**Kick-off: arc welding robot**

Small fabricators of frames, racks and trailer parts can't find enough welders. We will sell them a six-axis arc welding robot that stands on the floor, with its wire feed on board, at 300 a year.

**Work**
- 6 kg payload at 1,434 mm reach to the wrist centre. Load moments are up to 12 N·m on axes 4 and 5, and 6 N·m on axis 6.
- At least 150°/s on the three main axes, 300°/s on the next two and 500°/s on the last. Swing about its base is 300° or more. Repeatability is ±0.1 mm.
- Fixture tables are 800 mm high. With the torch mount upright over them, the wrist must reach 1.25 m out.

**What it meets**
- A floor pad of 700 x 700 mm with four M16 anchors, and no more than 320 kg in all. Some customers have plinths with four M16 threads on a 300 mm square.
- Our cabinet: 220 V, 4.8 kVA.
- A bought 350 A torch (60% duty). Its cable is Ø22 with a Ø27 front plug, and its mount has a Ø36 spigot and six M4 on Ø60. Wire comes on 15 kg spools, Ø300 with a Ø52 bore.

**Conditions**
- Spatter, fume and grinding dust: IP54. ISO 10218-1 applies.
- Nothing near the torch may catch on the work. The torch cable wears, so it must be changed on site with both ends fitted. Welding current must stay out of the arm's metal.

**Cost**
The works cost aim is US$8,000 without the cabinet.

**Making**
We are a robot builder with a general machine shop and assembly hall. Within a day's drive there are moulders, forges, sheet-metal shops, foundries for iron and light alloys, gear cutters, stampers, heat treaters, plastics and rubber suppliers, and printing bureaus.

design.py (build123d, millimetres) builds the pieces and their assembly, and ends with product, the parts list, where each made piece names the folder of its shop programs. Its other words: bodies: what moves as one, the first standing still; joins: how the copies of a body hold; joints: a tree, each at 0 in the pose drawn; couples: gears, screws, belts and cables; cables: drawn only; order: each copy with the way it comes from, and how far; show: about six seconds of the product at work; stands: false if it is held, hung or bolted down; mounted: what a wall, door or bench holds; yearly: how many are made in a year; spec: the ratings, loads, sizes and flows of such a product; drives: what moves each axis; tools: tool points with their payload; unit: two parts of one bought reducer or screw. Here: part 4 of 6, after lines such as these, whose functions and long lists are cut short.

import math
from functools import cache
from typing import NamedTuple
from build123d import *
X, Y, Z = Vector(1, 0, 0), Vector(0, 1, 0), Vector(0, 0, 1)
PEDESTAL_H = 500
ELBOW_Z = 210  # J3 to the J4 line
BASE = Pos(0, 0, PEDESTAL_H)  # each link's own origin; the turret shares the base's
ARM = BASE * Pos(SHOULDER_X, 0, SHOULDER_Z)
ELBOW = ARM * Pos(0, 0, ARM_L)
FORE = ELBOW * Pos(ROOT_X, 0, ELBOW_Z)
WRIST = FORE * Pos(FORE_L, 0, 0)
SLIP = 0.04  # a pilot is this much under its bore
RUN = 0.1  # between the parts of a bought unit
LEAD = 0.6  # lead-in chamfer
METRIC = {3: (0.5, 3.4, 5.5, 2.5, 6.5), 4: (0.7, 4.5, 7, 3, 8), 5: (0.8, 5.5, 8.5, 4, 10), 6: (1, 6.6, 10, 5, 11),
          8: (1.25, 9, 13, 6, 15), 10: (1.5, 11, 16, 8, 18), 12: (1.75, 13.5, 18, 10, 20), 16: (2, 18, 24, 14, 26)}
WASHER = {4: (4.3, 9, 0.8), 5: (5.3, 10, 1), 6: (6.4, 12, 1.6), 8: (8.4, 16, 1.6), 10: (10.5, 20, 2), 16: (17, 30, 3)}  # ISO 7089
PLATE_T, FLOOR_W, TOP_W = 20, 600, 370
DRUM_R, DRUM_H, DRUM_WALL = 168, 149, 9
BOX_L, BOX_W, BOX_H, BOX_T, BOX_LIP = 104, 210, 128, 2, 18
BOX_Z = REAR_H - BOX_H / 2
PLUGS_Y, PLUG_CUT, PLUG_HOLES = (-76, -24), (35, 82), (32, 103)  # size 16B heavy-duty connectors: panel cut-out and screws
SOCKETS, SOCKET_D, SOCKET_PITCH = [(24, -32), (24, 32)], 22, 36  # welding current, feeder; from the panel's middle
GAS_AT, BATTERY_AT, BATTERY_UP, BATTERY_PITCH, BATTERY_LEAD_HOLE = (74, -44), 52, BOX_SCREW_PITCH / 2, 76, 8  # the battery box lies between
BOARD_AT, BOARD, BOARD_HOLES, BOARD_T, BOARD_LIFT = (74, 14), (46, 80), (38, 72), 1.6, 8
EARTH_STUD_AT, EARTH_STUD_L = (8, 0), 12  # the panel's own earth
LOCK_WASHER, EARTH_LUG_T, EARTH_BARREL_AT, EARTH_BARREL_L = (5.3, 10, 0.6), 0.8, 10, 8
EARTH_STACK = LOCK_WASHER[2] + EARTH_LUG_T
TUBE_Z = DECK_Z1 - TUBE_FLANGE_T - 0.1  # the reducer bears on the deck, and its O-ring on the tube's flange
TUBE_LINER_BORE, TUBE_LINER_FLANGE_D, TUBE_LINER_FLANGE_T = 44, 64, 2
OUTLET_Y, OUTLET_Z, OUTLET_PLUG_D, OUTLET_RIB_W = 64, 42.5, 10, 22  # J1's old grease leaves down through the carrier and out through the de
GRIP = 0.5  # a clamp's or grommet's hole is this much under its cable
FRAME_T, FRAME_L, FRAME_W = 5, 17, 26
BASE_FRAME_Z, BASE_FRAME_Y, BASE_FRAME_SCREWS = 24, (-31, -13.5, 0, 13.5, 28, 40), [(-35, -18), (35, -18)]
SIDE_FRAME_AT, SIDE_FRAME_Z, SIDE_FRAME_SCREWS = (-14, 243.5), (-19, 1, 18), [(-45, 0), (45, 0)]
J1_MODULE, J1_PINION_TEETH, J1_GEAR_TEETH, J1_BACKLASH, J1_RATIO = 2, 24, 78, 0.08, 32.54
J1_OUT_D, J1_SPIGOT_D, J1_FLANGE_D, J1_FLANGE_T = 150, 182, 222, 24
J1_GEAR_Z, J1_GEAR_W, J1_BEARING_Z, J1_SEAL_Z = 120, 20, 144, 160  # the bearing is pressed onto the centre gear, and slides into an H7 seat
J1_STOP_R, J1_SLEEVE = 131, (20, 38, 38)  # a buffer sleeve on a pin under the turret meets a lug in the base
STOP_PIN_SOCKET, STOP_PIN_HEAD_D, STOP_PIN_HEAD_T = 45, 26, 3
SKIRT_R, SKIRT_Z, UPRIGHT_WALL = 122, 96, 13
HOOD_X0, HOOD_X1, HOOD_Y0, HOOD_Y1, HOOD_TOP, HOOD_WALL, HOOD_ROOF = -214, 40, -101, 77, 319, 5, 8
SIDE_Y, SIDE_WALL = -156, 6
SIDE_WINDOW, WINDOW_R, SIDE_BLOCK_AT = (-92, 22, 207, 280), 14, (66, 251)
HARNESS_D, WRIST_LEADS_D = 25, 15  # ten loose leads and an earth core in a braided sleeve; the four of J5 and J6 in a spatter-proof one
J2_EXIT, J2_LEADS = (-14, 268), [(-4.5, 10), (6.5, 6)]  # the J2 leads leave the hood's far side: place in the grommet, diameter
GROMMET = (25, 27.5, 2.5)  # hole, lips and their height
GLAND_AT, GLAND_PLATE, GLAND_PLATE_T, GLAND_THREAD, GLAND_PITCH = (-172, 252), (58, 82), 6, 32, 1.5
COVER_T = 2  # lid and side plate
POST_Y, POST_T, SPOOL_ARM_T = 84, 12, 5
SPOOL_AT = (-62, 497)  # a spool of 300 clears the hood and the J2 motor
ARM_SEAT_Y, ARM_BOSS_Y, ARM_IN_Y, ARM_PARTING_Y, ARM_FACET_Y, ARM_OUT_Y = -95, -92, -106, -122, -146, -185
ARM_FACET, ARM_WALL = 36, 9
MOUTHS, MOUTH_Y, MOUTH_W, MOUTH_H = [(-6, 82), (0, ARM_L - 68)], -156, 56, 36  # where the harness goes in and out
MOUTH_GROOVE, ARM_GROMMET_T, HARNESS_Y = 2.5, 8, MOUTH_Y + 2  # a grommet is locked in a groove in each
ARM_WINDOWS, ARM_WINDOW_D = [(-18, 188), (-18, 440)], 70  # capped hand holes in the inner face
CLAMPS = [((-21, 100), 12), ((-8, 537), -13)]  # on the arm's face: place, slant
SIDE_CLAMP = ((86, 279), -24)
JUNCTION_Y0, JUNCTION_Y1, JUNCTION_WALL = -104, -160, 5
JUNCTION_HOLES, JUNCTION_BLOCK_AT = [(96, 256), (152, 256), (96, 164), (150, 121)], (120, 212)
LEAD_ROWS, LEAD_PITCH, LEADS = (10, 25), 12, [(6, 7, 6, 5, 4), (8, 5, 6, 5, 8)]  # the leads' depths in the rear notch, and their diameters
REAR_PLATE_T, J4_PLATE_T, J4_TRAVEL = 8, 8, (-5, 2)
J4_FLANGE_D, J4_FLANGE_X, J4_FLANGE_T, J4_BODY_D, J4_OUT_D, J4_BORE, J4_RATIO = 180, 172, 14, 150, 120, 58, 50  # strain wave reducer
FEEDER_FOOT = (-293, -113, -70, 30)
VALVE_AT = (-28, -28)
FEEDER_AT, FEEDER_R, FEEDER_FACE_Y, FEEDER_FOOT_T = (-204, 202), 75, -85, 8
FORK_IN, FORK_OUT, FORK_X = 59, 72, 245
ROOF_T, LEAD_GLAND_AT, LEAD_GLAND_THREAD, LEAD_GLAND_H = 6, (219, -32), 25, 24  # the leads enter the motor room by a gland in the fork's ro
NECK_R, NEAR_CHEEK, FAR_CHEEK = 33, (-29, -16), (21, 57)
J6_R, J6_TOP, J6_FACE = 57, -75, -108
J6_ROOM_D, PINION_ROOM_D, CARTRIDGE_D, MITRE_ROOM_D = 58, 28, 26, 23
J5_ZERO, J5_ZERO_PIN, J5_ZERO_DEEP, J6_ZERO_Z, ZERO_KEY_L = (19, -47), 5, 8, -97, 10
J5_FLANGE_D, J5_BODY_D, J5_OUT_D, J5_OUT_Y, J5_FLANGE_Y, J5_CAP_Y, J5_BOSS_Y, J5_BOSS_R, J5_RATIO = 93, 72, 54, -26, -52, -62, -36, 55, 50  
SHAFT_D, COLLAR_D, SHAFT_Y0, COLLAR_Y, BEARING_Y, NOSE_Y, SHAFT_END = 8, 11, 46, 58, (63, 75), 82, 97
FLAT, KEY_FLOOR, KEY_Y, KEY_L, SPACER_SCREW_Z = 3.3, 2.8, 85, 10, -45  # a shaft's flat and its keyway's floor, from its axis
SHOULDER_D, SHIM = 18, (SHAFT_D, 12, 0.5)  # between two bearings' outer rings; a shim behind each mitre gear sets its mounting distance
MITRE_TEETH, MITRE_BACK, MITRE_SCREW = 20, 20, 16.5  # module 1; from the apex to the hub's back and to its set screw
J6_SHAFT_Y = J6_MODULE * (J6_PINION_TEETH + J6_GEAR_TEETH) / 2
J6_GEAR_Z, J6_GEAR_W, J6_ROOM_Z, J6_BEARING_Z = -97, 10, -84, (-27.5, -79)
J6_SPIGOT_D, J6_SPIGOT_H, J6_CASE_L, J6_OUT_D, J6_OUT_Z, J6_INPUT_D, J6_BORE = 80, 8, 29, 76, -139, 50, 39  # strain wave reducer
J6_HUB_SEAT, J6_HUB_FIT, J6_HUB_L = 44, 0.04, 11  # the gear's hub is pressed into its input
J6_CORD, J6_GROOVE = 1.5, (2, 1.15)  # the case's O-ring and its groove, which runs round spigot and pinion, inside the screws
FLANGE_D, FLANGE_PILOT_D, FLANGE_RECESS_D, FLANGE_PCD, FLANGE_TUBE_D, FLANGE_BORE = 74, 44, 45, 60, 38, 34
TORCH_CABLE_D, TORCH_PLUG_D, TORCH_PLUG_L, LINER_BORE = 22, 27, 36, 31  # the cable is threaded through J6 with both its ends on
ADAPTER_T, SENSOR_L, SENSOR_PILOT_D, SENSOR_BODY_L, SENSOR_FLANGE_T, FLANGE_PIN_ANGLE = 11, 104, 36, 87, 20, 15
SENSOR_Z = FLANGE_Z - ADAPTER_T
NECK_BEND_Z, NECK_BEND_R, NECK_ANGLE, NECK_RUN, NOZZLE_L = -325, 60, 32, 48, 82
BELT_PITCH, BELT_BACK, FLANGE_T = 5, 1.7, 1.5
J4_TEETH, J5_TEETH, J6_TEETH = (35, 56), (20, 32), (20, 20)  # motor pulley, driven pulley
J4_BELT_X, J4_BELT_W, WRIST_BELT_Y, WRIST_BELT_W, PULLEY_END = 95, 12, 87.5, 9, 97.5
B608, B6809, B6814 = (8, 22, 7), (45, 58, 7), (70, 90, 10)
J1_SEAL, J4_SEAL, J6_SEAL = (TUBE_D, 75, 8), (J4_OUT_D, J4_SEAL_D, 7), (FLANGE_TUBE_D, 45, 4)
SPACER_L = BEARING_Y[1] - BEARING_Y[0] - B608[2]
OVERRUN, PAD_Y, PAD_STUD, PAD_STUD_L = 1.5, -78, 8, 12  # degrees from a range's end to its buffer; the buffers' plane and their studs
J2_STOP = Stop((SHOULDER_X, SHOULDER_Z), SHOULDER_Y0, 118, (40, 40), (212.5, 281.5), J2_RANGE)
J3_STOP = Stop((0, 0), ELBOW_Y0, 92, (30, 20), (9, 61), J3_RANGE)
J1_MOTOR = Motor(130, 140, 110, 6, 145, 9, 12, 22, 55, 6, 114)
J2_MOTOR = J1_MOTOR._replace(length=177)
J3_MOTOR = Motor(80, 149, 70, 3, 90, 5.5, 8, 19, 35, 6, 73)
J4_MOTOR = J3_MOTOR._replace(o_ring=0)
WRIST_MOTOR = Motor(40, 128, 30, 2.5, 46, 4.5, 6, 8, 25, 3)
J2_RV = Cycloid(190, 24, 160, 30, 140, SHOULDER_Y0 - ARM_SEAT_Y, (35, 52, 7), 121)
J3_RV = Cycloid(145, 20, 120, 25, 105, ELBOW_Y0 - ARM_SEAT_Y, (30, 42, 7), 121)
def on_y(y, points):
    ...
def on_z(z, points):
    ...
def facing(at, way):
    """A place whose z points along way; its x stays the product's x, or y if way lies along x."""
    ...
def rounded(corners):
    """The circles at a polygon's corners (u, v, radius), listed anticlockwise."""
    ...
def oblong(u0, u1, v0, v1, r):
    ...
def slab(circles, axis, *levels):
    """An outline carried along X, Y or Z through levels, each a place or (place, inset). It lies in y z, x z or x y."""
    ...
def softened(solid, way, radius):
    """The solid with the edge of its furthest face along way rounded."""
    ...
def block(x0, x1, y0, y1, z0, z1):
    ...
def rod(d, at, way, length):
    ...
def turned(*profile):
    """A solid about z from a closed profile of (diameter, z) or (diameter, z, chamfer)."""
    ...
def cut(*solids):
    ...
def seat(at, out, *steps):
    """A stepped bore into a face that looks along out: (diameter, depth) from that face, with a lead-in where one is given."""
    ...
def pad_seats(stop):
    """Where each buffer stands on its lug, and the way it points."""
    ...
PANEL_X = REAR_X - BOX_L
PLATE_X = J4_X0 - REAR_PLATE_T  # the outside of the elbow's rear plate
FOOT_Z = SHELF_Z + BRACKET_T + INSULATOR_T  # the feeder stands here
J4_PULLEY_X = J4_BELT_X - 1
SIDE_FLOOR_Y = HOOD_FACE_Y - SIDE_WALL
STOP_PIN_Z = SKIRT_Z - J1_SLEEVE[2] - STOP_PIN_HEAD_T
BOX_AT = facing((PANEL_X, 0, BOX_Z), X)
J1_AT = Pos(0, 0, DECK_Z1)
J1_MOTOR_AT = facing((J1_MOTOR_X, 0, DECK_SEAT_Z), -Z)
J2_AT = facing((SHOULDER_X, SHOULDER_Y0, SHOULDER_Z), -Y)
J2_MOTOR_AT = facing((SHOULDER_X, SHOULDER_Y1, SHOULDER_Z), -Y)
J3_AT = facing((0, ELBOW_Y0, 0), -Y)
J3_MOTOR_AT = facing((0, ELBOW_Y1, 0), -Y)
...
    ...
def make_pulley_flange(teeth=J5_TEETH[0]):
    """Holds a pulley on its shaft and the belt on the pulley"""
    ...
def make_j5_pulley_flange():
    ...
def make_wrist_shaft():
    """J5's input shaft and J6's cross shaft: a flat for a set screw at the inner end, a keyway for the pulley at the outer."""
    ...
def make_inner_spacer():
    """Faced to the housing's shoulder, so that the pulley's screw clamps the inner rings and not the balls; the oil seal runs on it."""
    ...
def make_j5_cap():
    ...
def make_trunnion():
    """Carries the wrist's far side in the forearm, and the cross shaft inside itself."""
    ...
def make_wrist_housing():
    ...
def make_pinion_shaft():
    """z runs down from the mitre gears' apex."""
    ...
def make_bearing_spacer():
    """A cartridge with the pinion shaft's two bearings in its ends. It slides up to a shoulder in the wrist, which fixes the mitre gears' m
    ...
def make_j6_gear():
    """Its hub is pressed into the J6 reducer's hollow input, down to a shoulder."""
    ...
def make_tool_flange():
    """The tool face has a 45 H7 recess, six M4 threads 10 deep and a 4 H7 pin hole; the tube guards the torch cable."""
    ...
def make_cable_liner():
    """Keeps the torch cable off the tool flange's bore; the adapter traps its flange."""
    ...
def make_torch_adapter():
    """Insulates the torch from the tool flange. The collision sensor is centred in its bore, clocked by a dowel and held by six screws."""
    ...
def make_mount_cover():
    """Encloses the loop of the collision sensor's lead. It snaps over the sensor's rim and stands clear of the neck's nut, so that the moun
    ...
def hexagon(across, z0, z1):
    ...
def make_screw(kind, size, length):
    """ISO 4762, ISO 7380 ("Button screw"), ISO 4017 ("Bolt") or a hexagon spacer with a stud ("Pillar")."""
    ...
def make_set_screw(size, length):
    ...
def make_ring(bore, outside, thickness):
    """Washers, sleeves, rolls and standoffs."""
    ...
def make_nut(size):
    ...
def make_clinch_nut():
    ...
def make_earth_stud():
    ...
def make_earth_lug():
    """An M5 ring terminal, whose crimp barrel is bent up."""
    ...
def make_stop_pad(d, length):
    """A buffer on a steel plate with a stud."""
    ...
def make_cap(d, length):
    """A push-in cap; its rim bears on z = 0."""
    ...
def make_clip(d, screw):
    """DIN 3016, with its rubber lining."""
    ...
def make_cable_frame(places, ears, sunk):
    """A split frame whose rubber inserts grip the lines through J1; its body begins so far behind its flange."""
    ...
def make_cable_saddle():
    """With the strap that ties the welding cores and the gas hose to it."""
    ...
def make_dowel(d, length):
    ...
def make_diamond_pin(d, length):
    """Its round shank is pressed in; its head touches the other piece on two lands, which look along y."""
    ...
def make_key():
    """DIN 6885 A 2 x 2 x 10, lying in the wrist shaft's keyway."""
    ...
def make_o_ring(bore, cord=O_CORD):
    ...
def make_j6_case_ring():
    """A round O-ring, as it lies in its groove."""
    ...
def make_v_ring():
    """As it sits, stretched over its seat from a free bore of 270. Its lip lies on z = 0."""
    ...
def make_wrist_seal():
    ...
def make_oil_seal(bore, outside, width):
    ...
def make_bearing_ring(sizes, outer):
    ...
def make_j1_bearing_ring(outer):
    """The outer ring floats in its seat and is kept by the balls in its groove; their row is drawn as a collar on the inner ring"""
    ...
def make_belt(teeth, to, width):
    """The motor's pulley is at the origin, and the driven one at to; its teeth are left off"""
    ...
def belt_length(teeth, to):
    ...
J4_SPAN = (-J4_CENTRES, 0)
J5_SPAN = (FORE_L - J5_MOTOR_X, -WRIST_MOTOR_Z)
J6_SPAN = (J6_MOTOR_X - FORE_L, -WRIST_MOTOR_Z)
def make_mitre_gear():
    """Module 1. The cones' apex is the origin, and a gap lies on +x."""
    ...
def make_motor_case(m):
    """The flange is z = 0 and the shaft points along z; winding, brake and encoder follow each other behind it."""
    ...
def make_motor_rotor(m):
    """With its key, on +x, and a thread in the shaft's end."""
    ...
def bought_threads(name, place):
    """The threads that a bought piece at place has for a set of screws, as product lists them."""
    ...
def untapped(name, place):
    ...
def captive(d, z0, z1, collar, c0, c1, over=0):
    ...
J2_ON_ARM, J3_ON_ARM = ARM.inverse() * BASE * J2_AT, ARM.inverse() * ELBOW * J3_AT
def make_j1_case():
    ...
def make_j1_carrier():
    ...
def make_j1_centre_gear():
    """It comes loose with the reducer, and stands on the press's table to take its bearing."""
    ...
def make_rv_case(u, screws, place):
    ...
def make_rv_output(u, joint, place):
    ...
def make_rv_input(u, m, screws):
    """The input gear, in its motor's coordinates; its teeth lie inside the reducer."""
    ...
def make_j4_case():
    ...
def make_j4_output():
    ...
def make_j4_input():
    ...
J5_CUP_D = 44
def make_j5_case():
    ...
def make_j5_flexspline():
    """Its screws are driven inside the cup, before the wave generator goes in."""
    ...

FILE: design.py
def make_j5_wave_generator():
    with BuildPart() as wave:
        add(turned((SHAFT_D, SHAFT_Y0), (J5_CUP_D - RUN, SHAFT_Y0, 0.5), (J5_CUP_D - RUN, SHAFT_Y0 + 5), (16, SHAFT_Y0 + 5), (16, COLLAR_Y), (SHAFT_D, COLLAR_Y)))
        cut(rod(4, (0, 0, J6_SHAFT_Y + MITRE_SCREW), X, 9))
    return wave.part


J6_HUB = (J6_OUT_D, J6_OUT_Z, -123, 88, -134, -126)
J6_WAVE = (J6_INPUT_D, -123 + RUN, J6_FACE + J6_SPIGOT_H, 62, -121, -110)


def make_j6_case():
    low = J6_FACE - J6_CASE_L
    with BuildPart() as case:
        add(turned((0, low), (2 * J6_R, low, 1), (2 * J6_R, J6_FACE, 0.5), (J6_SPIGOT_D - SLIP, J6_FACE), (J6_SPIGOT_D - SLIP, J6_FACE + J6_SPIGOT_H, 0.5), (0, J6_FACE + J6_SPIGOT_H)))
        cut(captive(*J6_HUB, RUN))
        cut(captive(*J6_WAVE, RUN))
        clear("J6 case")
    return case.part


def make_j6_output():
    """Its bore centres the tool flange, and leaves the input's end free for the anvil when the gear is pressed in."""
    with BuildPart() as output:
        add(captive(*J6_HUB))
        cut(seat((0, 0, J6_OUT_Z), -Z, (FLANGE_PILOT_D, 20)), o_groove(O_RINGS["J6"], J6_OUT_Z, 1))
        untapped("tool flange", Pos())
        dowel_holes("J6", True)
    return output.part


def make_j6_input():
    with BuildPart() as wave:
        add(captive(*J6_WAVE))
        cut(seat((0, 0, J6_FACE + J6_SPIGOT_H), Z, (J6_HUB_SEAT, J6_FACE + J6_SPIGOT_H - J6_GEAR_Z + J6_HUB_L, 0.4), (J6_BORE, J6_CASE_L)))
    return wave.part


# ======== Connectors ========

PLUG_H, HOOD_EXIT = 29, Plane((0, -8, -66), z_dir=(0, -0.6, -0.8))


@cache
def make_plug_housing():
    """Size 16B bulkhead housing with its insert and locking levers."""
    with BuildPart() as housing:
        add(slab(oblong(-22, 22, -57, 57, 4), "Z", -4, 0))
        add(slab(oblong(-21.5, 21.5, -46.5, 46.5, 4), "Z", -PLUG_H, -4))
        add(slab(oblong(-17, 17, -39, 39, 2), "Z", 0, 14))
        add([slab(oblong(y - 6, y + 6, -PLUG_H, -10, 4), "X", -23.5, 23.5) for y in (-30, 30)])
        cut(*[rod(METRIC[4][1], at, -Z, 4) for at in on_z(0, about((0, 0), PLUG_HOLES))])
    return housing.part


@cache
def make_plug_hood():
    with BuildPart() as hood:
        add(softened(slab(rounded([(-46.5, -PLUG_H, 0), (-46.5, -50, 6), (0, -80, 6), (46.5, -72, 10), (46.5, -PLUG_H, 0)]), "X", -21.5, 21.5), X, 0.5))
        add(Pos(0, -10, 4) * HOOD_EXIT.location * (hexagon(30, 0, 18) + rod(26, (0, 0, 0), Z, 28)))
    return hood.part


@cache
def make_socket():
    """A flanged round socket with its plug in it."""
    with BuildPart() as socket:
        add(slab([(0, -SOCKET_PITCH / 2, 6), (0, 0, 15), (0, SOCKET_PITCH / 2, 6), (0, 0, 15)], "Z", -4, 0))
        add(turned((0, -62), (16, -62), (25, -40), (25, -4), (SOCKET_D - 0.4, -4), (SOCKET_D - 0.4, 16), (0, 16)))
        cut(*[rod(METRIC[4][1], at, -Z, 4) for at in on_z(0, pair((0, 0), SOCKET_PITCH, 90))])
    return socket.part


@cache
def make_bulkhead():
    """An M12 bulkhead coupling for the gas hose or the wire conduit; z = 0 bears on the sheet."""
    with BuildPart() as coupling:
        add(turned((0, -13), (12, -13, 0.8), (12, 0), (17, 0), (17, 22), (13, 42), (0, 42)))
        add(hexagon(19, 0, 7))
    return coupling.part


@cache
def make_ferrule():
    """The steel end of the wire conduit."""
    with BuildPart() as ferrule:
        add(turned((0, 0), (14, 0), (14, 12), (12.5, 14), (12.5, 52, 1), (0, 52)))
    return ferrule.part


def make_battery_box():
    with BuildPart() as box:
        add(slab(oblong(-20, 20, -BATTERY_PITCH / 2 - 6, BATTERY_PITCH / 2 + 6, 4), "Z", 0, 4))
        add(softened(slab(oblong(-20, 20, -31, 31, 4), "Z", 4, 22), Z, 2))
        cut(*[rod(METRIC[4][1], at, Z, 4) for at in on_z(0, pair((0, 0), BATTERY_PITCH, 90))])
    return box.part


LEAD_PLUGS, TURRET_PLUGS = [10] * len(LEADS[0]), [18, 14, 10, 10]  # widths: six poles for each lead; twelve and nine for the power of J2 and J1


def make_plug_block(*rows):
    """Rows of keyed plugs, three poles high at a pitch of 4.2, in a carrier. Their leads leave along y, and the trunk fans out in the duct opposite."""
    row_h = LEAD_ROWS[1] - LEAD_ROWS[0]
    with BuildPart() as plugs:
        add(slab(oblong(-BLOCK_PITCH / 2 - 5, BLOCK_PITCH / 2 + 5, -8, 8, 3), "Z", 0, BLOCK_EAR))
        back = -BLOCK_L / 2 - BLOCK_DUCT
        add(slab(rounded([(-BLOCK_W / 2, back, 10), (BLOCK_W / 2, back, 10), (BLOCK_W / 2, 0, 0), (-BLOCK_W / 2, 0, 0)]), "Z", 0, BLOCK_EAR + row_h * len(rows)))
        for k, widths in enumerate(rows):
            starts = [1 - BLOCK_W / 2 + sum(widths[:n]) + 2 * n for n in range(len(widths))]
            add([block(x, x + width, 0, BLOCK_L / 2, BLOCK_EAR + row_h * k + 0.5, BLOCK_EAR + row_h * (k + 1) - 0.5) for x, width in zip(starts, widths)])
        cut(*[rod(METRIC[4][1], at, Z, BLOCK_EAR) for at in on_z(0, pair((0, 0), BLOCK_PITCH))])
    return plugs.part


def make_gland():
    """M32 x 1.5, with the welding terminal behind it."""
    with BuildPart() as gland:
        add(turned((0, -24), (22, -24), (22, -8), (GLAND_THREAD, -8, 0.8), (GLAND_THREAD, 0), (32, 0.1), (32, 20, 4), (0, 20)))
        add([hexagon(36, 0, 4), hexagon(34, 6, 15)])
    return gland.part


def make_lead_gland():
    """M25 x 1.5; it opens in halves round the sleeve, and its nut squeezes a slit seal on it."""
    with BuildPart() as gland:
        add(turned((0, -ROOF_T), (LEAD_GLAND_THREAD, -ROOF_T, 0.8), (LEAD_GLAND_THREAD, 0), (28, 0), (28, LEAD_GLAND_H, 3), (0, LEAD_GLAND_H)))
        add([hexagon(30, 0, 4), hexagon(30, 7, 18)])
        cut(rod(WRIST_LEADS_D - GRIP, (0, 0, -ROOF_T), Z, ROOF_T + LEAD_GLAND_H))
    return gland.part


def make_grommet():
    hole, outside, lip = GROMMET
    with BuildPart() as grommet:
        add(turned((0, -lip), (hole, -lip), (outside, 0), (hole, 0), (hole, HOOD_WALL), (outside + 4, HOOD_WALL), (outside + 4, HOOD_WALL + lip, 1), (0, HOOD_WALL + lip)))
        cut(*[rod(d - GRIP, (x, 0, -lip), Z, HOOD_WALL + 2 * lip) for x, d in J2_LEADS])
    return grommet.part


def make_spool_hub():
    """For a spool with a bore of 52, with its friction brake and retaining nut"""
    with BuildPart() as hub:
        add(turned((10, 0), (30, 0), (30, 8), (76, 8), (76, 14), (51, 14), (51, 118), (62, 118), (62, 130, 3), (0, 130), (0, 20), (10, 20)))
    return hub.part


# ======== Wire feeder, about its motor's axis; gas valve; torch ========

FEEDER = Pos(FEEDER_AT[0], 0, FEEDER_AT[1])
WIRE_Z = ELBOW_Z - FEEDER_AT[1]
FEEDER_HALF, LUG_X, LUG_Y, INLET_L = 89, 114, -26, 47
OUTLET_BODY_D, PIN_D, PIN_X, PIN_END = 28, 16, 104, 176  # the torch cable's power pin stands in the outlet from PIN_X
KNOBS, KNOB_Z, ROLL_D, ROLL_BORE, BRUSHES, STUD = (-54, 74), 42, 34, 10, [(-31, 4), (31, 4)], 8
ROLLS = about((0, WIRE_Z), (48, ROLL_D + 1))
FEEDER_STUDS = [*[(Vector(x, 0, KNOB_Z), Z) for x in KNOBS], *[(at, -Y) for at in on_y(FEEDER_FACE_Y + 3, BRUSHES)],
                *[(Vector(side * FEEDER_HALF, 0, WIRE_Z), X * side) for side in (-1, 1)]]  # knobs, brush caps, inlet and outlet screw in here

def make_feeder():
    """Printed-armature motor, gearbox and four-roll feed plate."""
    low, face = FOOT_Z - FEEDER_AT[1], -FEEDER_FACE_Y
    with BuildPart() as feeder:
        add(FEEDER.inverse() * slab(oblong(*FEEDER_FOOT, 6), "Z", FOOT_Z, FOOT_Z + FEEDER_FOOT_T))
        add(facing((0, 0, 0), -Y) * turned((0, 22), (2 * FEEDER_R - 10, 22), (2 * FEEDER_R - 10, 48), (2 * FEEDER_R, 48, 2), (2 * FEEDER_R, face - 20, 3), (2 * FEEDER_R - 22, face - 18), (2 * FEEDER_R - 26, face - 8, 2),
                                           (90, face - 6), (84, face - 3), (22, face - 3), (20, face), (0, face)))
        add(slab(rounded([(-64, low + 1, 0), (64, low + 1, 0), (44, -40, 0), (-44, -40, 0)]), "Y", -62, -22))
        add(slab(oblong(-70, 80, low + 1, KNOB_Z + 8, 8), "Y", -22, -12))
        for side, x in zip((-1, 1), KNOBS):
            add([block(*sorted((side * 46, side * FEEDER_HALF)), -12, 12, WIRE_Z - 14, WIRE_Z + 14), rod(12, (x, 0, WIRE_Z), Z, KNOB_Z - WIRE_Z)])
        add([rod(ROLL_BORE, at, Y, 20) for at in on_y(-12, ROLLS)])
        cut(*[rod(STUD, at, -out, STUD) for at, out in FEEDER_STUDS])
        clear("feeder", FEEDER)
    return feeder.part


@cache
def make_knob(d, length):
    """Pressure knobs, brush caps and the inlet guide."""
    with BuildPart() as knob:
        add(turned((0, 2 - STUD), (STUD, 2 - STUD), (STUD, 0), (d * 0.8, 0), (d, d * 0.1), (d, length, d * 0.12), (0, length)))
    return knob.part


def make_feeder_outlet():
    """The socket for the torch cable's power pin, with the lug for the welding cable; z runs along the wire."""
    lug, floor = LUG_X - FEEDER_HALF, PIN_X - FEEDER_HALF
    with BuildPart() as outlet:
        add(turned((0, 2 - STUD), (STUD, 2 - STUD), (STUD, 0), (OUTLET_BODY_D, 0), (OUTLET_BODY_D, lug + 12, 2), (0, lug + 12)))
        add([block(LUG_Y - 11, 0, -12, 12, lug - 8, lug + 8), rod(14, (0, 0, lug), Y, 29)])
        cut(seat((0, 0, lug + 12), Z, (PIN_D, lug + 12 - floor, LEAD)), rod(5, (0, 0, lug), X, OUTLET_BODY_D))
    return outlet.part


def make_power_pin():
    """The torch cable's rear end, which a set screw holds in the outlet; the gas hose is pushed on at its side."""
    length = PIN_END - PIN_X
    with BuildPart() as power_pin:
        add(turned((0, 0), (PIN_D - SLIP, 0, 1), (PIN_D - SLIP, length - 24), (TORCH_CABLE_D + 2, length - 24, 1), (TORCH_CABLE_D + 2, length), (0, length)))
    return power_pin.part


def make_gas_valve():
    with BuildPart() as valve:
        add(slab(oblong(-29, 29, -10, 10, 4), "Z", 0, 3))
        add(slab(oblong(-15, 15, -13, 13, 3), "Z", 3, 22))
        add(softened(slab(oblong(-14, 14, -14, 14, 5), "Z", 22, 56), Z, 2))
        cut(*[rod(METRIC[4][1], at, Z, 3) for at in on_z(0, pair((0, 0), 46))])
    return valve.part


NUT_L = 28
NOZZLE_AT = Pos(-NECK_BEND_R, 0, NECK_BEND_Z) * Rot(0, NECK_ANGLE, 0) * Pos(NECK_BEND_R, 0, -NECK_RUN) * Rot(180, 0, 0)


def make_collision_sensor():
    with BuildPart() as sensor:
        add(turned((TORCH_PLUG_D, 10), (SENSOR_PILOT_D - SLIP, 10, 0.8), (SENSOR_PILOT_D - SLIP, 0), (72, 0, 1), (75, -14), (92, -36), (94, -42), (90, -54), (84, -58), (84, -62), (77, -SENSOR_BODY_L, 2),
                   (44, -SENSOR_BODY_L), (44, -SENSOR_L, 2), (0, -SENSOR_L), (0, -10), (TORCH_PLUG_D, -10)))
        clear("sensor", Pos(0, 0, SENSOR_Z))
        dowel_holes("sensor", True, Pos(0, 0, SENSOR_Z))
    return sensor.part


def make_torch_plug():
    """The torch cable's front end, in the sensor's socket"""
    with BuildPart() as torch_plug:
        add(turned((0, 0), (TORCH_PLUG_D - SLIP, 0, 1), (TORCH_PLUG_D - SLIP, TORCH_PLUG_L, 2), (0, TORCH_PLUG_L)))
    return torch_plug.part


def make_neck_nut():
    with BuildPart() as nut:
        add(turned((0, 0), (30, 0), (32, -2), (32, -NUT_L, 3), (0, -NUT_L)))
    return nut.part


def make_swan_neck():
    start = (0, 0, SENSOR_Z - SENSOR_L - NUT_L)
    with BuildPart() as neck:
        with BuildLine():
            Line(start, (0, 0, NECK_BEND_Z))
            TangentArc((0, 0, NECK_BEND_Z), (NOZZLE_AT * Pos(0, 0, -NECK_RUN)).position, tangent=-Z)
            Line((NOZZLE_AT * Pos(0, 0, -NECK_RUN)).position, NOZZLE_AT.position)
        with BuildSketch(Plane(start)):
            Circle(8.5)
        sweep()
    return neck.part


def make_nozzle():
    with BuildPart() as nozzle:
        add(turned((0, 0), (19, 0, 1), (19, NOZZLE_L - 24), (14, NOZZLE_L), (11.5, NOZZLE_L), (15, NOZZLE_L - 26), (15, 30), (0, 30)))
    return nozzle.part


def make_contact_tip():
    with BuildPart() as tip:
        add(turned((0, 30), (11, 30), (11, NOZZLE_L - 30), (7, NOZZLE_L - 28), (7, NOZZLE_L - 2, 1.5), (1.2, NOZZLE_L - 2), (1.2, NOZZLE_L - 28), (0, NOZZLE_L - 28)))
    return tip.part


# ======== Assembly ========

def screw_name(s):
    return f"{s.kind} M{s.size}x{s.length}"


def screws(name):
    return [s.link * facing(at + s.out * s.lift, s.out) * make_screw(s.kind, s.size, s.length) for s in SCREWS.values() if screw_name(s) == name for at in s.at]


def washers(size):
    return [s.link * facing(at, s.out) * make_ring(*WASHER[size]) for s in SCREWS.values() if s.washer and s.size == size for at in s.at]


def dowels(size):
    return [link * Location(Plane(at - way * (length / 2), x_dir=DIAMONDS.get(name, X), z_dir=way)) * (make_diamond_pin if name in DIAMONDS else make_dowel)(d, length)
            for name, (link, d, length, way, points) in DOWELS.items() if (d, length) == size for at in points]


def under(name, height):
    """The places that far below the heads of a set of screws."""
    s = SCREWS[name]
    return [s.link * facing(at - s.out * height, s.out) for at in s.at]


def pads(link, stop):
    return [link * facing(*seat_at) for seat_at in pad_seats(stop)]


def along(z, flip=False):
    return Pos(0, 0, z) * Rot(180 * flip, 0, 0)


def on_flat(z):
    """A set screw whose tip bears on a shaft's flat."""
    return facing((FLAT + 4, 0, z), X)


def clamp_at(y, at, slant):
    return facing((at[0], y, at[1]), -Y) * Rot(0, 0, slant)


O_LIFT = O_GROOVE[1] / 2
J1_M, J2_M, J3_M, J4_M = BASE * J1_MOTOR_AT, BASE * J2_MOTOR_AT, ELBOW * J3_MOTOR_AT, ELBOW * J4_MOTOR_PLACE
J5_M, J6_M = FORE * J5_MOTOR_AT, FORE * J6_MOTOR_AT
J1_CASE, J2_CASE, J3_CASE = J1_M * Rot(0, 0, -90), J2_M * Rot(0, 0, 90), J3_M * Rot(0, 0, -90)  # their plugs face the side box, down and up
PANEL, SHAFTS, PINION = BASE * BOX_AT, (WRIST * J5_AT, WRIST * CROSS_AT), WRIST * PINION_AT
BEARINGS = [*[shaft * along(y) for shaft in SHAFTS for y in BEARING_Y], *[PINION * along(-z - B608[2]) for z in J6_BEARING_Z]]
J6_GEAR_TURN = 0.9  # brings a gap onto the pinion's tooth
WIRE = ELBOW * FEEDER * Pos(0, 0, WIRE_Z)
GAS, CONDUIT = PANEL * Pos(*GAS_AT, 0) * Rot(180, 0, 0), BASE * CONDUIT_AT
EARTHS = [under("earth", EARTH_STACK)[0], PANEL * Pos(*EARTH_STUD_AT, BOX_T), under("arm earth", EARTH_STACK)[0]]  # on bare metal
MITRES = (SHAFTS[1] * along(J6_SHAFT_Y), PINION)
EXITS = (BASE * SIDE_EXIT_AT, ELBOW * JUNCTION_EXIT_AT)

if __name__ == "__main__":
    assembly = Compound(children=[
        Pos() * make_floor_plate(),  # Floor plate-1
        Pos(0, 0, PLATE_T) * make_column(),  # Column-1
        Pos(0, 0, PEDESTAL_H - PLATE_T) * make_top_plate(),  # Top plate-1
        *[at * make_nut(16) for at in under("levelling", SCREWS["levelling"].grip)],  # Thin nut M16
        BASE * make_wear_plate(),  # Wear plate-1
        BASE * make_base(),  # Base-1
        BASE * facing(OUTLET_PLUG_AT, Y) * make_set_screw(OUTLET_PLUG_D, PLUG_L),  # Outlet plug-1
        PANEL * make_connector_box(),  # Connector box-1
        *[PANEL * Pos(0, y, 0) * Rot(90, 0, 0) * make_box_end() for y in (BOX_H / 2, BOX_T - BOX_H / 2)],  # Box end
        PANEL * Pos(*EARTH_STUD_AT, 0) * make_earth_stud(),  # Earth stud-1
        *[at * make_ring(*LOCK_WASHER) for at in EARTHS],  # Lock washer
        *[at * along(LOCK_WASHER[2]) * make_earth_lug() for at in EARTHS],  # Earth lug
        EARTHS[1] * along(EARTH_STACK) * make_nut(5),  # Nut M5-1
        PANEL * Pos(*BOARD_AT, BOARD_LIFT) * make_battery_board(),  # Battery board-1
        *[PANEL * Pos(*at, 0) * make_ring(3, 4.2, BOARD_LIFT) for at in about(BOARD_AT, BOARD_HOLES)],  # Standoff
        BASE * facing((PANEL_X + BATTERY_AT, BOX_W / 2, BOX_Z + BATTERY_UP), Y) * Rot(0, 0, 90) * make_battery_box(),  # Battery box-1
        PANEL * Pos(PLUGS_Y[0], 0, 0) * make_plug_housing(),  # Power socket-1
        PANEL * Pos(PLUGS_Y[0], 0, 0) * make_plug_hood(),  # Power plug-1
        PANEL * Pos(PLUGS_Y[1], 0, 0) * make_plug_housing(),  # Encoder socket-1
        PANEL * Pos(PLUGS_Y[1], 0, 0) * make_plug_hood(),  # Encoder plug-1
        PANEL * Pos(*SOCKETS[0], 0) * make_socket(),  # Welding socket-1
        PANEL * Pos(*SOCKETS[1], 0) * make_socket(),  # Feeder socket-1
        GAS * make_bulkhead(),  # Gas coupling-1
        GAS * along(-BOX_T - 6) * make_nut(12),  # Thin nut M12-1
        BASE * along(TUBE_Z) * make_cable_tube(),  # Cable tube-1
        BASE * along(TUBE_Z - TUBE_LINER_FLANGE_T) * make_tube_liner(),  # Tube liner-1
        BASE * BASE_FRAME_AT * make_cable_frame(BASE_FRAME_Y, BASE_FRAME_SCREWS, 0),  # Base cable frame-1
        BASE * SIDE_FRAME_PLACE * make_cable_frame(SIDE_FRAME_Z, SIDE_FRAME_SCREWS, FRAME_L - FRAME_T),  # Turret cable frame-1
        BASE * SADDLE_PLACE * make_cable_saddle(),  # Cable saddle-1
        *[ARM * at * make_clip(HARNESS_D, 5) for at in ARM_CLIPS_AT],  # Harness clip
        ELBOW * LEAD_CLIP_AT * make_clip(WRIST_LEADS_D, 4),  # Lead clip-1
        *[at * make_harness_seat() for at in EXITS],  # Harness seat
        *[at * make_harness_cap() for at in EXITS],  # Harness cap
        *[at * along(0, True) * make_nut(4) for name in NUTTED for at in under(name, SCREWS[name].grip)],  # Nut M4
        *[at * along(0, True) * make_clinch_nut() for name in CLINCHED for at in under(name, SCREWS[name].grip)],  # Clinch nut
        BASE * Pos(0, -J1_STOP_R, STOP_PIN_Z) * make_stop_pin(),  # Stop pin-1
        BASE * Pos(0, -J1_STOP_R, STOP_PIN_Z + STOP_PIN_HEAD_T) * make_ring(*J1_SLEEVE),  # Stop sleeve-1
        *[at * make_stop_pad(*J2_STOP.pad) for at in pads(BASE, J2_STOP)],  # Stop pad
        *[at * make_stop_pad(*J3_STOP.pad) for at in pads(ELBOW, J3_STOP)],  # Elbow stop pad
        *[link * facing(at, out) * make_set_screw(PORT_D, PLUG_L) for link, out, _, mouths in PORTS.values() for at in mouths],  # Grease plug

        BASE * J1_AT * make_j1_carrier(),  # J1 carrier-1
        BASE * J1_AT * make_j1_case(),  # J1 reducer case-1
        BASE * J1_AT * Rot(0, 0, 180 / J1_GEAR_TEETH) * make_j1_centre_gear(),  # J1 centre gear-1
        BASE * J1_AT * along(O_LIFT - 0.05) * make_o_ring(O_RINGS["J1"]),  # J1 O-ring-1
        BASE * J1_AT * Pos(0, OUTLET_Y, O_LIFT) * make_o_ring(O_RINGS["Outlet"]),  # Outlet O-ring-1
        BASE * along(SKIRT_Z + SPIGOT_RING) * make_o_ring(J1_SPIGOT_D - 2 * O_CORD),  # J1 case O-ring-1
        BASE * along(J1_BEARING_Z) * make_j1_bearing_ring(False),  # 6814 inner ring-1
        BASE * along(J1_BEARING_Z) * make_j1_bearing_ring(True),  # 6814 outer ring-1
        BASE * along(J1_SEAL_Z + J1_SEAL[2], True) * make_oil_seal(*J1_SEAL),  # J1 oil seal-1
        BASE * make_turret(),  # Turret-1
        BASE * along(DRUM_H) * make_v_ring(),  # V-ring-1
        J1_CASE * make_motor_case(J1_MOTOR),  # J1 motor-1
        J1_M * make_motor_rotor(J1_MOTOR),  # J1 rotor-1
        J1_M * along(J1_MOTOR.shoulder) * make_j1_pinion(),  # J1 pinion-1
        under("J1 pinion", 3)[0] * make_ring(6.6, 28, 3),  # Pinion washer-1
        *[motor * along(-O_LIFT) * make_o_ring(J1_MOTOR.o_ring) for motor in (J1_M, J2_M)],  # Motor O-ring
        BASE * make_hood(),  # Hood-1
        BASE * GROMMET_AT * make_grommet(),  # Grommet-1
        BASE * LID_AT * make_lid(),  # Lid-1
        BASE * make_side_box(),  # Side box-1
        BASE * SIDE_PLATE_AT * make_side_plate(),  # Side plate-1
        BASE * GLAND_PLATE_AT * make_gland_plate(),  # Gland plate-1
        BASE * GLAND_PLATE_AT * along(GLAND_PLATE_T) * make_gland(),  # Gland-1
        BASE * clamp_at(SIDE_FLOOR_Y, SIDE_BLOCK_AT, 0) * make_plug_block(LEAD_PLUGS, LEAD_PLUGS, TURRET_PLUGS),  # Turret plug block-1
        BASE * clamp_at(SIDE_Y - COVER_T, *SIDE_CLAMP) * make_cable_clamp(),  # Cable clamp-1
        BASE * POST_AT * make_spool_post(),  # Spool post-1
        BASE * SPOOL_ARM_AT * make_spool_arm(),  # Spool arm-1
        BASE * POST_AT * Pos(*SPOOL_AT, 0) * Rot(180, 0, 0) * make_spool_hub(),  # Spool hub-1
        CONDUIT * make_bulkhead(),  # Conduit coupling-1
        CONDUIT * along(-SPOOL_ARM_T - 6) * make_nut(12),  # Thin nut M12-2
        CONDUIT * along(42) * make_ferrule(),  # Conduit ferrule-1

        BASE * J2_AT * make_rv_case(J2_RV, "J2 case", J2_AT),  # J2 reducer case-1
        BASE * J2_AT * make_rv_output(J2_RV, "J2", J2_ON_ARM),  # J2 output-1
        BASE * J2_AT * along(J2_RV.length - O_LIFT) * make_o_ring(O_RINGS["J2"]),  # J2 O-ring-1
        BASE * J2_AT * along(-SPIGOT_RING) * make_o_ring(J2_RV.spigot - 2 * O_CORD),  # J2 case O-ring-1
        J2_M * make_rv_input(J2_RV, J2_MOTOR, "J2 input"),  # J2 input gear-1
        J2_M * along(J2_MOTOR.pilot_h + 4) * make_oil_seal(*J2_RV.seal),  # J2 oil seal-1
        J2_CASE * make_motor_case(J2_MOTOR),  # J2 motor-1
        J2_M * make_motor_rotor(J2_MOTOR),  # J2 rotor-1
        ARM * make_lower_arm(),  # Lower arm-1
        *[ARM * clamp_at(ARM_OUT_Y, *clamp) * make_cable_clamp() for clamp in CLAMPS],  # Cable clamp
        *[ARM * Pos(x, 0, z - ARM_GROMMET_T / 2) * make_arm_grommet() for x, z in MOUTHS],  # Arm grommet
        *[ARM * facing(at, Y) * make_cap(ARM_WINDOW_D, ARM_WALL) for at in on_y(ARM_IN_Y, ARM_WINDOWS)],  # Access cap

        ELBOW * J3_AT * make_rv_case(J3_RV, "J3 case", J3_AT),  # J3 reducer case-1
        ELBOW * J3_AT * make_rv_output(J3_RV, "J3", J3_ON_ARM),  # J3 output-1
        ELBOW * J3_AT * along(J3_RV.length - O_LIFT) * make_o_ring(O_RINGS["J3"]),  # J3 O-ring-1
        ELBOW * J3_AT * along(-SPIGOT_RING) * make_o_ring(J3_RV.spigot - 2 * O_CORD),  # J3 case O-ring-1
        J3_M * make_rv_input(J3_RV, J3_MOTOR, "J3 input"),  # J3 input gear-1
        J3_M * along(J3_MOTOR.pilot_h + 4) * make_oil_seal(*J3_RV.seal),  # J3 oil seal-1
        J3_CASE * make_motor_case(J3_MOTOR),  # J3 motor-1
        J3_M * make_motor_rotor(J3_MOTOR),  # J3 rotor-1
        J3_M * along(-O_LIFT) * make_o_ring(J3_MOTOR.o_ring),  # J3 motor O-ring-1
        ELBOW * make_elbow(),  # Elbow-1
        ELBOW * make_junction_cover(),  # Junction cover-1
        ELBOW * LEAD_GROMMET_AT * make_lead_grommet(),  # Lead grommet-1
        ELBOW * clamp_at(JUNCTION_Y0, JUNCTION_BLOCK_AT, 90) * make_plug_block(LEAD_PLUGS, LEAD_PLUGS),  # Plug block-1

        ELBOW * J4_AT * make_j4_case(),  # J4 reducer case-1
        ELBOW * J4_AT * make_j4_output(),  # J4 output-1
        ELBOW * J4_AT * make_j4_input(),  # J4 wave generator-1
        ELBOW * J4_AT * along(J4_FLANGE_X + J4_FLANGE_T) * make_seal_ring(),  # Seal ring-1
        ELBOW * J4_AT * along(J4_FLANGE_X + J4_FLANGE_T + J4_SEAL[2] + 0.5, True) * make_oil_seal(*J4_SEAL),  # J4 oil seal-1
        ELBOW * J4_AT * along(J4_PULLEY_X) * make_j4_pulley(),  # J4 pulley-1
        ELBOW * BELT_COVER_AT * along(COVER_T) * make_rear_plate(),  # Rear plate-1
        ELBOW * BELT_COVER_AT * make_belt_cover(),  # Belt cover-1
        ELBOW * BELT_COVER_AT * make_guard_tube(),  # Guard tube-1
        J4_M * make_j4_motor_plate(),  # J4 motor plate-1
        J4_M * make_tension_block(),  # Tension block-1
        J4_M * make_motor_case(J4_MOTOR),  # J4 motor-1
        J4_M * make_motor_rotor(J4_MOTOR),  # J4 rotor-1
        J4_M * along(J4_MOTOR.shoulder) * make_j4_motor_pulley(),  # J4 motor pulley-1
        under("J4 motor pulley", 3)[0] * make_ring(6.6, 25, 3),  # Pulley washer-1
        J4_M * along(J4_BELT_X - PLATE_X + J4_PLATE_T) * make_belt(J4_TEETH, J4_SPAN, J4_BELT_W),  # J4 belt-1

        ELBOW * BRACKET_AT * make_feeder_bracket(),  # Feeder bracket-1
        ELBOW * INSULATOR_AT * make_insulator(),  # Insulator-1
        ELBOW * FEEDER * make_feeder(),  # Feeder-1
        *[ELBOW * FEEDER * Pos(x, 0, KNOB_Z) * make_knob(22, 41) for x in KNOBS],  # Pressure knob

        *[ELBOW * FEEDER * facing(at, -Y) * make_knob(16, 7) for at in on_y(FEEDER_FACE_Y + 3, BRUSHES)],  # Brush cap
        *[ELBOW * FEEDER * facing(at, Y) * make_ring(ROLL_BORE, ROLL_D, 20) for at in on_y(-12, ROLLS)],  # Feed roll
        WIRE * facing((-FEEDER_HALF, 0, 0), -X) * make_knob(20, INLET_L),  # Inlet guide-1
        WIRE * facing((-FEEDER_HALF - INLET_L, 0, 0), -X) * make_ferrule(),  # Inlet ferrule-1
        WIRE * facing((FEEDER_HALF, 0, 0), X) * make_feeder_outlet(),  # Feeder outlet-1
        WIRE * facing((PIN_X, 0, 0), X) * make_power_pin(),  # Power pin-1
        ELBOW * INSULATOR_AT * Pos(*VALVE_AT, 0) * make_gas_valve(),  # Gas valve-1

        FORE * make_forearm(),  # Forearm-1
        FORE * LEAD_GLAND_PLACE * make_lead_gland(),  # Lead gland-1
        WRIST * facing((J5_ZERO[0], FORK_OUT, J5_ZERO[1]), Y) * make_cap(J5_ZERO_PIN, 6),  # Blanking plug-1
        FORE * make_near_cover(),  # Near cover-1
        FORE * make_far_cover(),  # Far cover-1
        *[motor * make_wrist_motor_plate() for motor in (J5_M, J6_M)],  # Wrist motor plate
        *[motor * make_motor_case(WRIST_MOTOR) for motor in (J5_M, J6_M)],  # Wrist motor
        *[motor * make_motor_rotor(WRIST_MOTOR) for motor in (J5_M, J6_M)],  # Wrist rotor
        *[motor * along(WRIST_MOTOR.shoulder) * make_wrist_motor_pulley() for motor in (J5_M, J6_M)],  # Wrist motor pulley
        J5_M * along(WRIST_BELT_Y - FORK_OUT) * make_belt(J5_TEETH, J5_SPAN, WRIST_BELT_W),  # J5 belt-1
        J6_M * along(WRIST_BELT_Y - FORK_OUT) * make_belt(J6_TEETH, J6_SPAN, WRIST_BELT_W),  # J6 belt-1
        *[under(name, FLANGE_T)[0] * make_pulley_flange() for name in ("J5 motor pulley", "J6 motor pulley", "J6 pulley")],  # Pulley flange
        under("J5 pulley", FLANGE_T)[0] * make_j5_pulley_flange(),  # J5 pulley flange-1
        *[shaft * make_wrist_shaft() for shaft in SHAFTS],  # Wrist shaft
        *[shaft * along(BEARING_Y[1] - SPACER_L) * make_inner_spacer() for shaft in SHAFTS],  # Inner spacer
        *[shaft * along(BEARING_Y[1] - 1, True) * make_wrist_seal() for shaft in SHAFTS],  # Wrist oil seal
        *[shaft * make_key() for shaft in SHAFTS],  # Key
        SHAFTS[0] * along(NOSE_Y) * make_j5_pulley(),  # J5 pulley-1
        SHAFTS[1] * along(NOSE_Y) * make_j6_pulley(),  # J6 pulley-1
        *[at * make_bearing_ring(B608, False) for at in BEARINGS],  # 608 inner ring
        *[at * make_bearing_ring(B608, True) for at in BEARINGS],  # 608 outer ring
        WRIST * J5_AT * make_j5_case(),  # J5 reducer case-1
        WRIST * J5_AT * along(-J5_CAP_Y - O_LIFT) * make_o_ring(O_RINGS["J5"]),  # J5 O-ring-1
        WRIST * J5_AT * make_j5_flexspline(),  # J5 flexspline-1
        WRIST * J5_AT * make_j5_wave_generator(),  # J5 wave generator-1
        WRIST * J5_AT * make_j5_cap(),  # J5 cap-1

        WRIST * make_wrist_housing(),  # Wrist housing-1
        WRIST * TRUNNION_AT * make_trunnion(),  # Trunnion-1
        WRIST * TRUNNION_AT * along(FAR_CHEEK[1] - TRUNNION_GROOVE[1] / 2) * make_o_ring(O_RINGS["trunnion"], THIN_CORD),  # Trunnion O-ring-1
        WRIST * TRUNNION_AT * along(FORK_OUT - B6809[2]) * make_bearing_ring(B6809, False),  # 6809 inner ring-1
        WRIST * TRUNNION_AT * along(FORK_OUT - B6809[2]) * make_bearing_ring(B6809, True),  # 6809 outer ring-1
        *[at * make_mitre_gear() for at in MITRES],  # Mitre gear
        *[at * along(MITRE_BACK) * make_ring(*SHIM) for at in MITRES],  # Shim
        *[at * on_flat(MITRE_SCREW) * make_set_screw(4, 4) for at in (*[shaft * along(J6_SHAFT_Y) for shaft in SHAFTS], PINION)],  # Set screw M4x4
        PINION * make_pinion_shaft(),  # Pinion shaft-1
        PINION * along(-J6_BEARING_Z[0] - B608[2]) * make_bearing_spacer(),  # Bearing spacer-1
        WRIST * facing((0, J6_SHAFT_Y + (CARTRIDGE_D - SLIP) / 2 + 6, SPACER_SCREW_Z), Y) * make_set_screw(5, 6),  # Set screw M5x6-1
        WIRE * facing((LUG_X, (PIN_D - SLIP) / 2 + 6, 0), Y) * make_set_screw(5, 6),  # Set screw M5x6-2
        WRIST * along(J6_GEAR_Z) * Rot(0, 0, J6_GEAR_TURN) * make_j6_gear(),  # J6 gear-1
        WRIST * along(J6_ROOM_Z + J6_SEAL[2], True) * make_oil_seal(*J6_SEAL),  # J6 oil seal-1
        WRIST * make_j6_case(),  # J6 reducer case-1
        WRIST * along(J6_FACE + J6_GROOVE[1] / 2) * make_j6_case_ring(),  # J6 case O-ring-1
        WRIST * along(J6_OUT_Z + O_LIFT) * make_o_ring(O_RINGS["J6"]),  # J6 O-ring-1
        WRIST * make_j6_output(),  # J6 output-1
        WRIST * make_j6_input(),  # J6 wave generator-1
        WRIST * make_tool_flange(),  # Tool flange-1
        WRIST * make_cable_liner(),  # Cable liner-1
        WRIST * make_torch_adapter(),  # Torch adapter-1
        WRIST * along(SENSOR_Z) * make_collision_sensor(),  # Collision sensor-1
        WRIST * along(SENSOR_Z) * make_mount_cover(),  # Mount cover-1
        WRIST * along(SENSOR_Z - 10) * make_torch_plug(),  # Torch plug-1
        WRIST * along(SENSOR_Z - SENSOR_L) * make_neck_nut(),  # Neck nut-1
        WRIST * make_swan_neck(),  # Swan neck-1
        WRIST * NOZZLE_AT * make_nozzle(),  # Gas nozzle-1
        WRIST * NOZZLE_AT * make_contact_tip(),  # Contact tip-1

        *screws("Bolt M16x40"),  # Bolt M16x40
        *screws("Bright screw M4x65"),  # Bright screw M4x65
        *screws("Bright screw M5x10"),  # Bright screw M5x10
        *screws("Bright screw M6x14"),  # Bright screw M6x14
        *screws("Button screw M4x8"),  # Button screw M4x8
        *screws("Button screw M4x10"),  # Button screw M4x10
        *screws("Button screw M4x12"),  # Button screw M4x12
        *screws("Pillar M4x8"),  # Pillar M4x8
        *screws("Screw M3x6"),  # Screw M3x6
        *screws("Screw M3x8"),  # Screw M3x8
        *screws("Screw M3x20"),  # Screw M3x20
        *screws("Screw M4x8"),  # Screw M4x8
        *screws("Screw M4x10"),  # Screw M4x10
        *screws("Screw M4x12"),  # Screw M4x12
        *screws("Screw M4x14"),  # Screw M4x14
        *screws("Screw M4x16"),  # Screw M4x16
        *screws("Screw M4x20"),  # Screw M4x20
        *screws("Screw M4x25"),  # Screw M4x25
        *screws("Screw M4x30"),  # Screw M4x30
        *screws("Screw M4x35"),  # Screw M4x35
        *screws("Screw M4x40"),  # Screw M4x40
        *screws("Screw M5x10"),  # Screw M5x10
        *screws("Screw M5x12"),  # Screw M5x12
        *screws("Screw M5x14"),  # Screw M5x14
        *screws("Screw M5x16"),  # Screw M5x16
        *screws("Screw M5x20"),  # Screw M5x20
        *screws("Screw M5x30"),  # Screw M5x30
        *screws("Screw M6x16"),  # Screw M6x16
        *screws("Screw M6x20"),  # Screw M6x20
        *screws("Screw M6x25"),  # Screw M6x25
        *screws("Screw M6x35"),  # Screw M6x35
        *screws("Screw M6x50"),  # Screw M6x50
        *screws("Screw M6x60"),  # Screw M6x60
        *screws("Screw M6x90"),  # Screw M6x90
        *screws("Screw M8x12"),  # Screw M8x12
        *screws("Screw M8x20"),  # Screw M8x20
        *screws("Screw M8x25"),  # Screw M8x25
        *screws("Screw M8x35"),  # Screw M8x35
        *screws("Screw M8x40"),  # Screw M8x40
        *screws("Screw M10x30"),  # Screw M10x30
        *screws("Screw M10x35"),  # Screw M10x35
        *screws("Screw M10x50"),  # Screw M10x50
        *washers(4),  # Washer M4
        *washers(5),  # Washer M5
        *washers(6),  # Washer M6
        *washers(8),  # Washer M8
        *washers(10),  # Washer M10
        *washers(16),  # Washer M16
        *dowels((4, 10)),  # Dowel 4x10
        *dowels((5, 12)),  # Dowel 5x12
        *dowels((8, 16)),  # Dowel 8x16
        *dowels((10, 24)),  # Dowel 10x24
    ])


# ======== Product ========

def one(*names):
    """Copies by name; a name without a number is that piece's first copy."""
    return [name if name[-1].isdigit() and name.rstrip("0123456789")[-1] == "-" else f"{name}-1" for name in names]


def many(name, count, first=1):
    return [f"{name}-{k}" for k in range(first, first + count)]


def numbered(kinds):
    """The copies of each set, numbered as the assembly numbers them."""
    counts, copies = {}, {}
    for key, name, count in kinds:
        copies[key] = many(name, count, counts.get(name, 0) + 1)
        counts[name] = counts.get(name, 0) + count
    return copies


SCREW_COPIES = numbered((key, screw_name(s), len(s.at)) for key, s in SCREWS.items())
WASHER_COPIES = numbered((key, f"Washer M{s.size}", len(s.at)) for key, s in SCREWS.items() if s.washer)
DOWEL_COPIES = numbered((key, f"Dowel {d}x{length}", len(points)) for key, (_, d, length, _, points) in DOWELS.items())
CLINCH_COPIES = numbered((key, "Clinch nut", len(SCREWS[key].at)) for key in CLINCHED)
NUT_COPIES = numbered((key, "Nut M4", len(SCREWS[key].at)) for key in NUTTED)
PLUG_COPIES = numbered((key, "Grease plug", len(mouths)) for key, (*_, mouths) in PORTS.items())


def fixings(*names):
    return [copy for name in names for copy in SCREW_COPIES[name] + WASHER_COPIES.get(name, []) + CLINCH_COPIES.get(name, []) + NUT_COPIES.get(name, [])]


def bearing(k):
    return [f"608 inner ring-{k}", f"608 outer ring-{k}"]


def put(names, way=None, travel=0):
    return {"put": one(*([names] if isinstance(names, str) else names)), **({"from": tuple(way), "travel": travel} if travel else {})}


def stretched(name):
    """An O-ring that is opened over a spigot and let into its groove, or a rubber cover that is pulled over a rim."""
    return {"put": one(name), "in_place": "opened"}


def group(name, way, travel, *steps):
    """Built on the bench, then brought in as one."""
    return [{"group": name, "steps": flat(steps)}, {"put": [f"@{name}"], "from": tuple(way), "travel": travel}]


def drive(*names, reach=0):
    steps = []
    for name in names:
        s = SCREWS[name]
        steps += [put(WASHER_COPIES[name], s.out, reach + 10)] if s.washer else []
        steps.append(put(SCREW_COPIES[name], s.out, reach + s.length + s.sunk + 2))
    return steps


def pin(name):
    return put(DOWEL_COPIES[name], DOWELS[name][3], DOWELS[name][2])


def clinch(name):
    return put(CLINCH_COPIES[name], -SCREWS[name].out, 4)


def plug(name):
    return put(PLUG_COPIES[name], PORTS[name][1], PLUG_L + 2)


def screwed_pads(name, stop):
    return [put(f"{name}-{k + 1}", out, PAD_STUD_L + 2) for k, (_, out) in enumerate(pad_seats(stop))]


def flat(steps):
    return [step for item in steps for step in (item if isinstance(item, list) else [item])]


def way_of(place, way=Z):
    return (Location((0, 0, 0), place.orientation) * Pos(way)).position


def hinge(name, on, moves, place, axis, span=None):
    return {"name": name, "type": "hinge", "on": on, "moves": moves, "at": tuple(place.position), "axis": tuple(axis), **({"range": span} if span else {})}


def made(material, finish, *names):
    return {name: {"folder": name.lower().replace(" ", "_"), "material": material, "finish": finish} for name in names}


def thread(male, d, pitch, z0, z1):
    return {"male": male, "d": d, "pitch": pitch, "from": (0, 0, z0), "to": (0, 0, z1)}


def unit(name, finish, material, **parts):
    """The parts of one bought unit: grams, or (grams, more words)."""
    return {part.replace("_", " "): {"bought": name, "finish": finish, "material": material, "grams": v if isinstance(v, (int, float)) else v[0], **({} if isinstance(v, (int, float)) else v[1])} for part, v in parts.items()}


def servo(name, m, case, rotor, grams):
    end = {"threads": [thread(False, m.end_thread, METRIC[m.end_thread][0], m.shaft_l, m.shaft_l - 3 * m.end_thread)], "finish": "steel"}
    return unit(f"AC servo motor {name}, {m.frame} frame, 220 V, with 24 V brake, thermal protector and absolute encoder", "black paint", "steel", **{case: 0.75 * grams, rotor: (0.25 * grams, end)})


def seal(sizes, kind="TC"):
    return {"bought": "oil seal {} {} x {} x {}".format(kind, *sizes), "finish": "black rubber", "material": "rubber NBR"}


def belt(teeth, span, width):
    return {"bought": f"timing belt HTD {belt_length(teeth, span)}-5M-{width}", "finish": "black rubber", "material": "rubber CR"}


ORANGE, BLACK, NAVY = "#e0451f paint", "black paint", "#15172b paint"
STANDARD = {"Screw": ("ISO4762", "blackened steel"), "Bright screw": ("ISO4762", "zinc steel"), "Button screw": ("ISO7380", "zinc steel"), "Bolt": ("ISO4017", "blackened steel")}
KNOB, COUPLING = {"finish": "black plastic", "threads": [thread(True, STUD, 1.25, 0, 2 - STUD)]}, {"threads": [thread(True, 12, 1.75, 0, -13)]}
FEEDER_THREADS = [{"male": False, "d": STUD, "pitch": 1.25, "from": tuple(at), "to": tuple(at - out * STUD)} for at, out in FEEDER_STUDS]
PIN_SCREW_THREAD = {"male": False, "d": 5, "pitch": METRIC[5][0], "from": (OUTLET_BODY_D / 2, 0, LUG_X - FEEDER_HALF), "to": (PIN_D / 2, 0, LUG_X - FEEDER_HALF)}

PIECES = {
    **made("mild steel S235", BLACK, "Column", "Top plate", "Spool post", "Spool arm", "Feeder bracket"),
    **made("mild steel S235", "dark grey paint", "Floor plate"),
    **made("steel DC01", BLACK, "Connector box", "Lid", "Side plate"),
    **made("steel DC01", "zinc steel", "Cable clamp", "Pulley flange"),
    **made("mild steel S235", "zinc steel", "J4 motor plate", "Wrist motor plate"),
    **made("cast iron", BLACK, "Base"),
    **made("aluminium A356", ORANGE, "Turret", "Hood", "Side box", "Lower arm", "Elbow", "Junction cover", "Forearm", "Wrist housing"),
    **made("aluminium A356", NAVY, "Near cover", "Far cover"),
    **made("aluminium 6061-T6", ORANGE, "Gland plate", "Rear plate", "Seal ring"),
    **made("aluminium 6061-T6", "aluminium", "J4 motor pulley", "J4 pulley", "Wrist motor pulley", "J5 pulley", "J6 pulley", "J5 cap"),
    **made("phenolic laminate", "#cdc8b4 plastic", "Torch adapter"),
    **made("steel C45", "steel", "Cable tube", "Wrist shaft", "Trunnion", "Bearing spacer"),
    **made("steel C45", "blackened steel", "Tool flange"),
    **made("case-hardening steel 16MnCr5", "steel", "J1 pinion", "Pinion shaft", "J6 gear"),
    **made("acetal (POM)", "white plastic", "Guard tube"),
    **made("phenolic laminate", "black plastic", "Insulator"),
    **made("FR4", "green plastic", "Battery board"),
    **made("acetal (POM)", "black plastic", "Cable liner"),
    **made("rubber EPDM", "black rubber", "Lead grommet", "Arm grommet", "Mount cover"),
    **made("PA12", "black plastic", "Harness seat", "Harness cap"),
    **made("acetal (POM)", "black plastic", "Wear plate"),
    **made("steel DC01", BLACK, "Box end"),
    **made("steel DC01", ORANGE, "Belt cover"),
    **made("steel DC01", "zinc steel", "J5 pulley flange"),
    **made("mild steel S235", "zinc steel", "Tension block"),
    **made("structural steel S355", "blackened steel", "Stop pin"),
    **made("steel C45", "steel", "Inner spacer"),
    **made("acetal (POM)", "white plastic", "Tube liner"),

    **servo("1 kW", J1_MOTOR, "J1_motor", "J1_rotor", 6100),
    **servo("2 kW", J2_MOTOR, "J2_motor", "J2_rotor", 8400),
    **servo("750 W", J3_MOTOR, "J3_motor", "J3_rotor", 3100),
    **servo("750 W", J4_MOTOR, "J4_motor", "J4_rotor", 3100),
    **servo("150 W", WRIST_MOTOR, "Wrist_motor", "Wrist_rotor", 800),
    **unit("hollow cycloidal reducer, 222 flange, 32.54:1, 490 N m, with centre gear", "steel", "steel", J1_reducer_case=6200, J1_carrier=(6600, {"threads": bought_threads("J1 carrier", J1_AT)}), J1_centre_gear=2600),
    **unit("cycloidal reducer, 190 flange, 121:1, 600 N m, with input gear", "steel", "steel", J2_reducer_case=3500, J2_output=(5800, {"threads": bought_threads("J2 output", J2_ON_ARM)}), J2_input_gear=320),
    **unit("cycloidal reducer, 145 flange, 121:1, 245 N m, with input gear", "steel", "steel", J3_reducer_case=1800, J3_output=(2900, {"threads": bought_threads("J3 output", J3_ON_ARM)}), J3_input_gear=220),
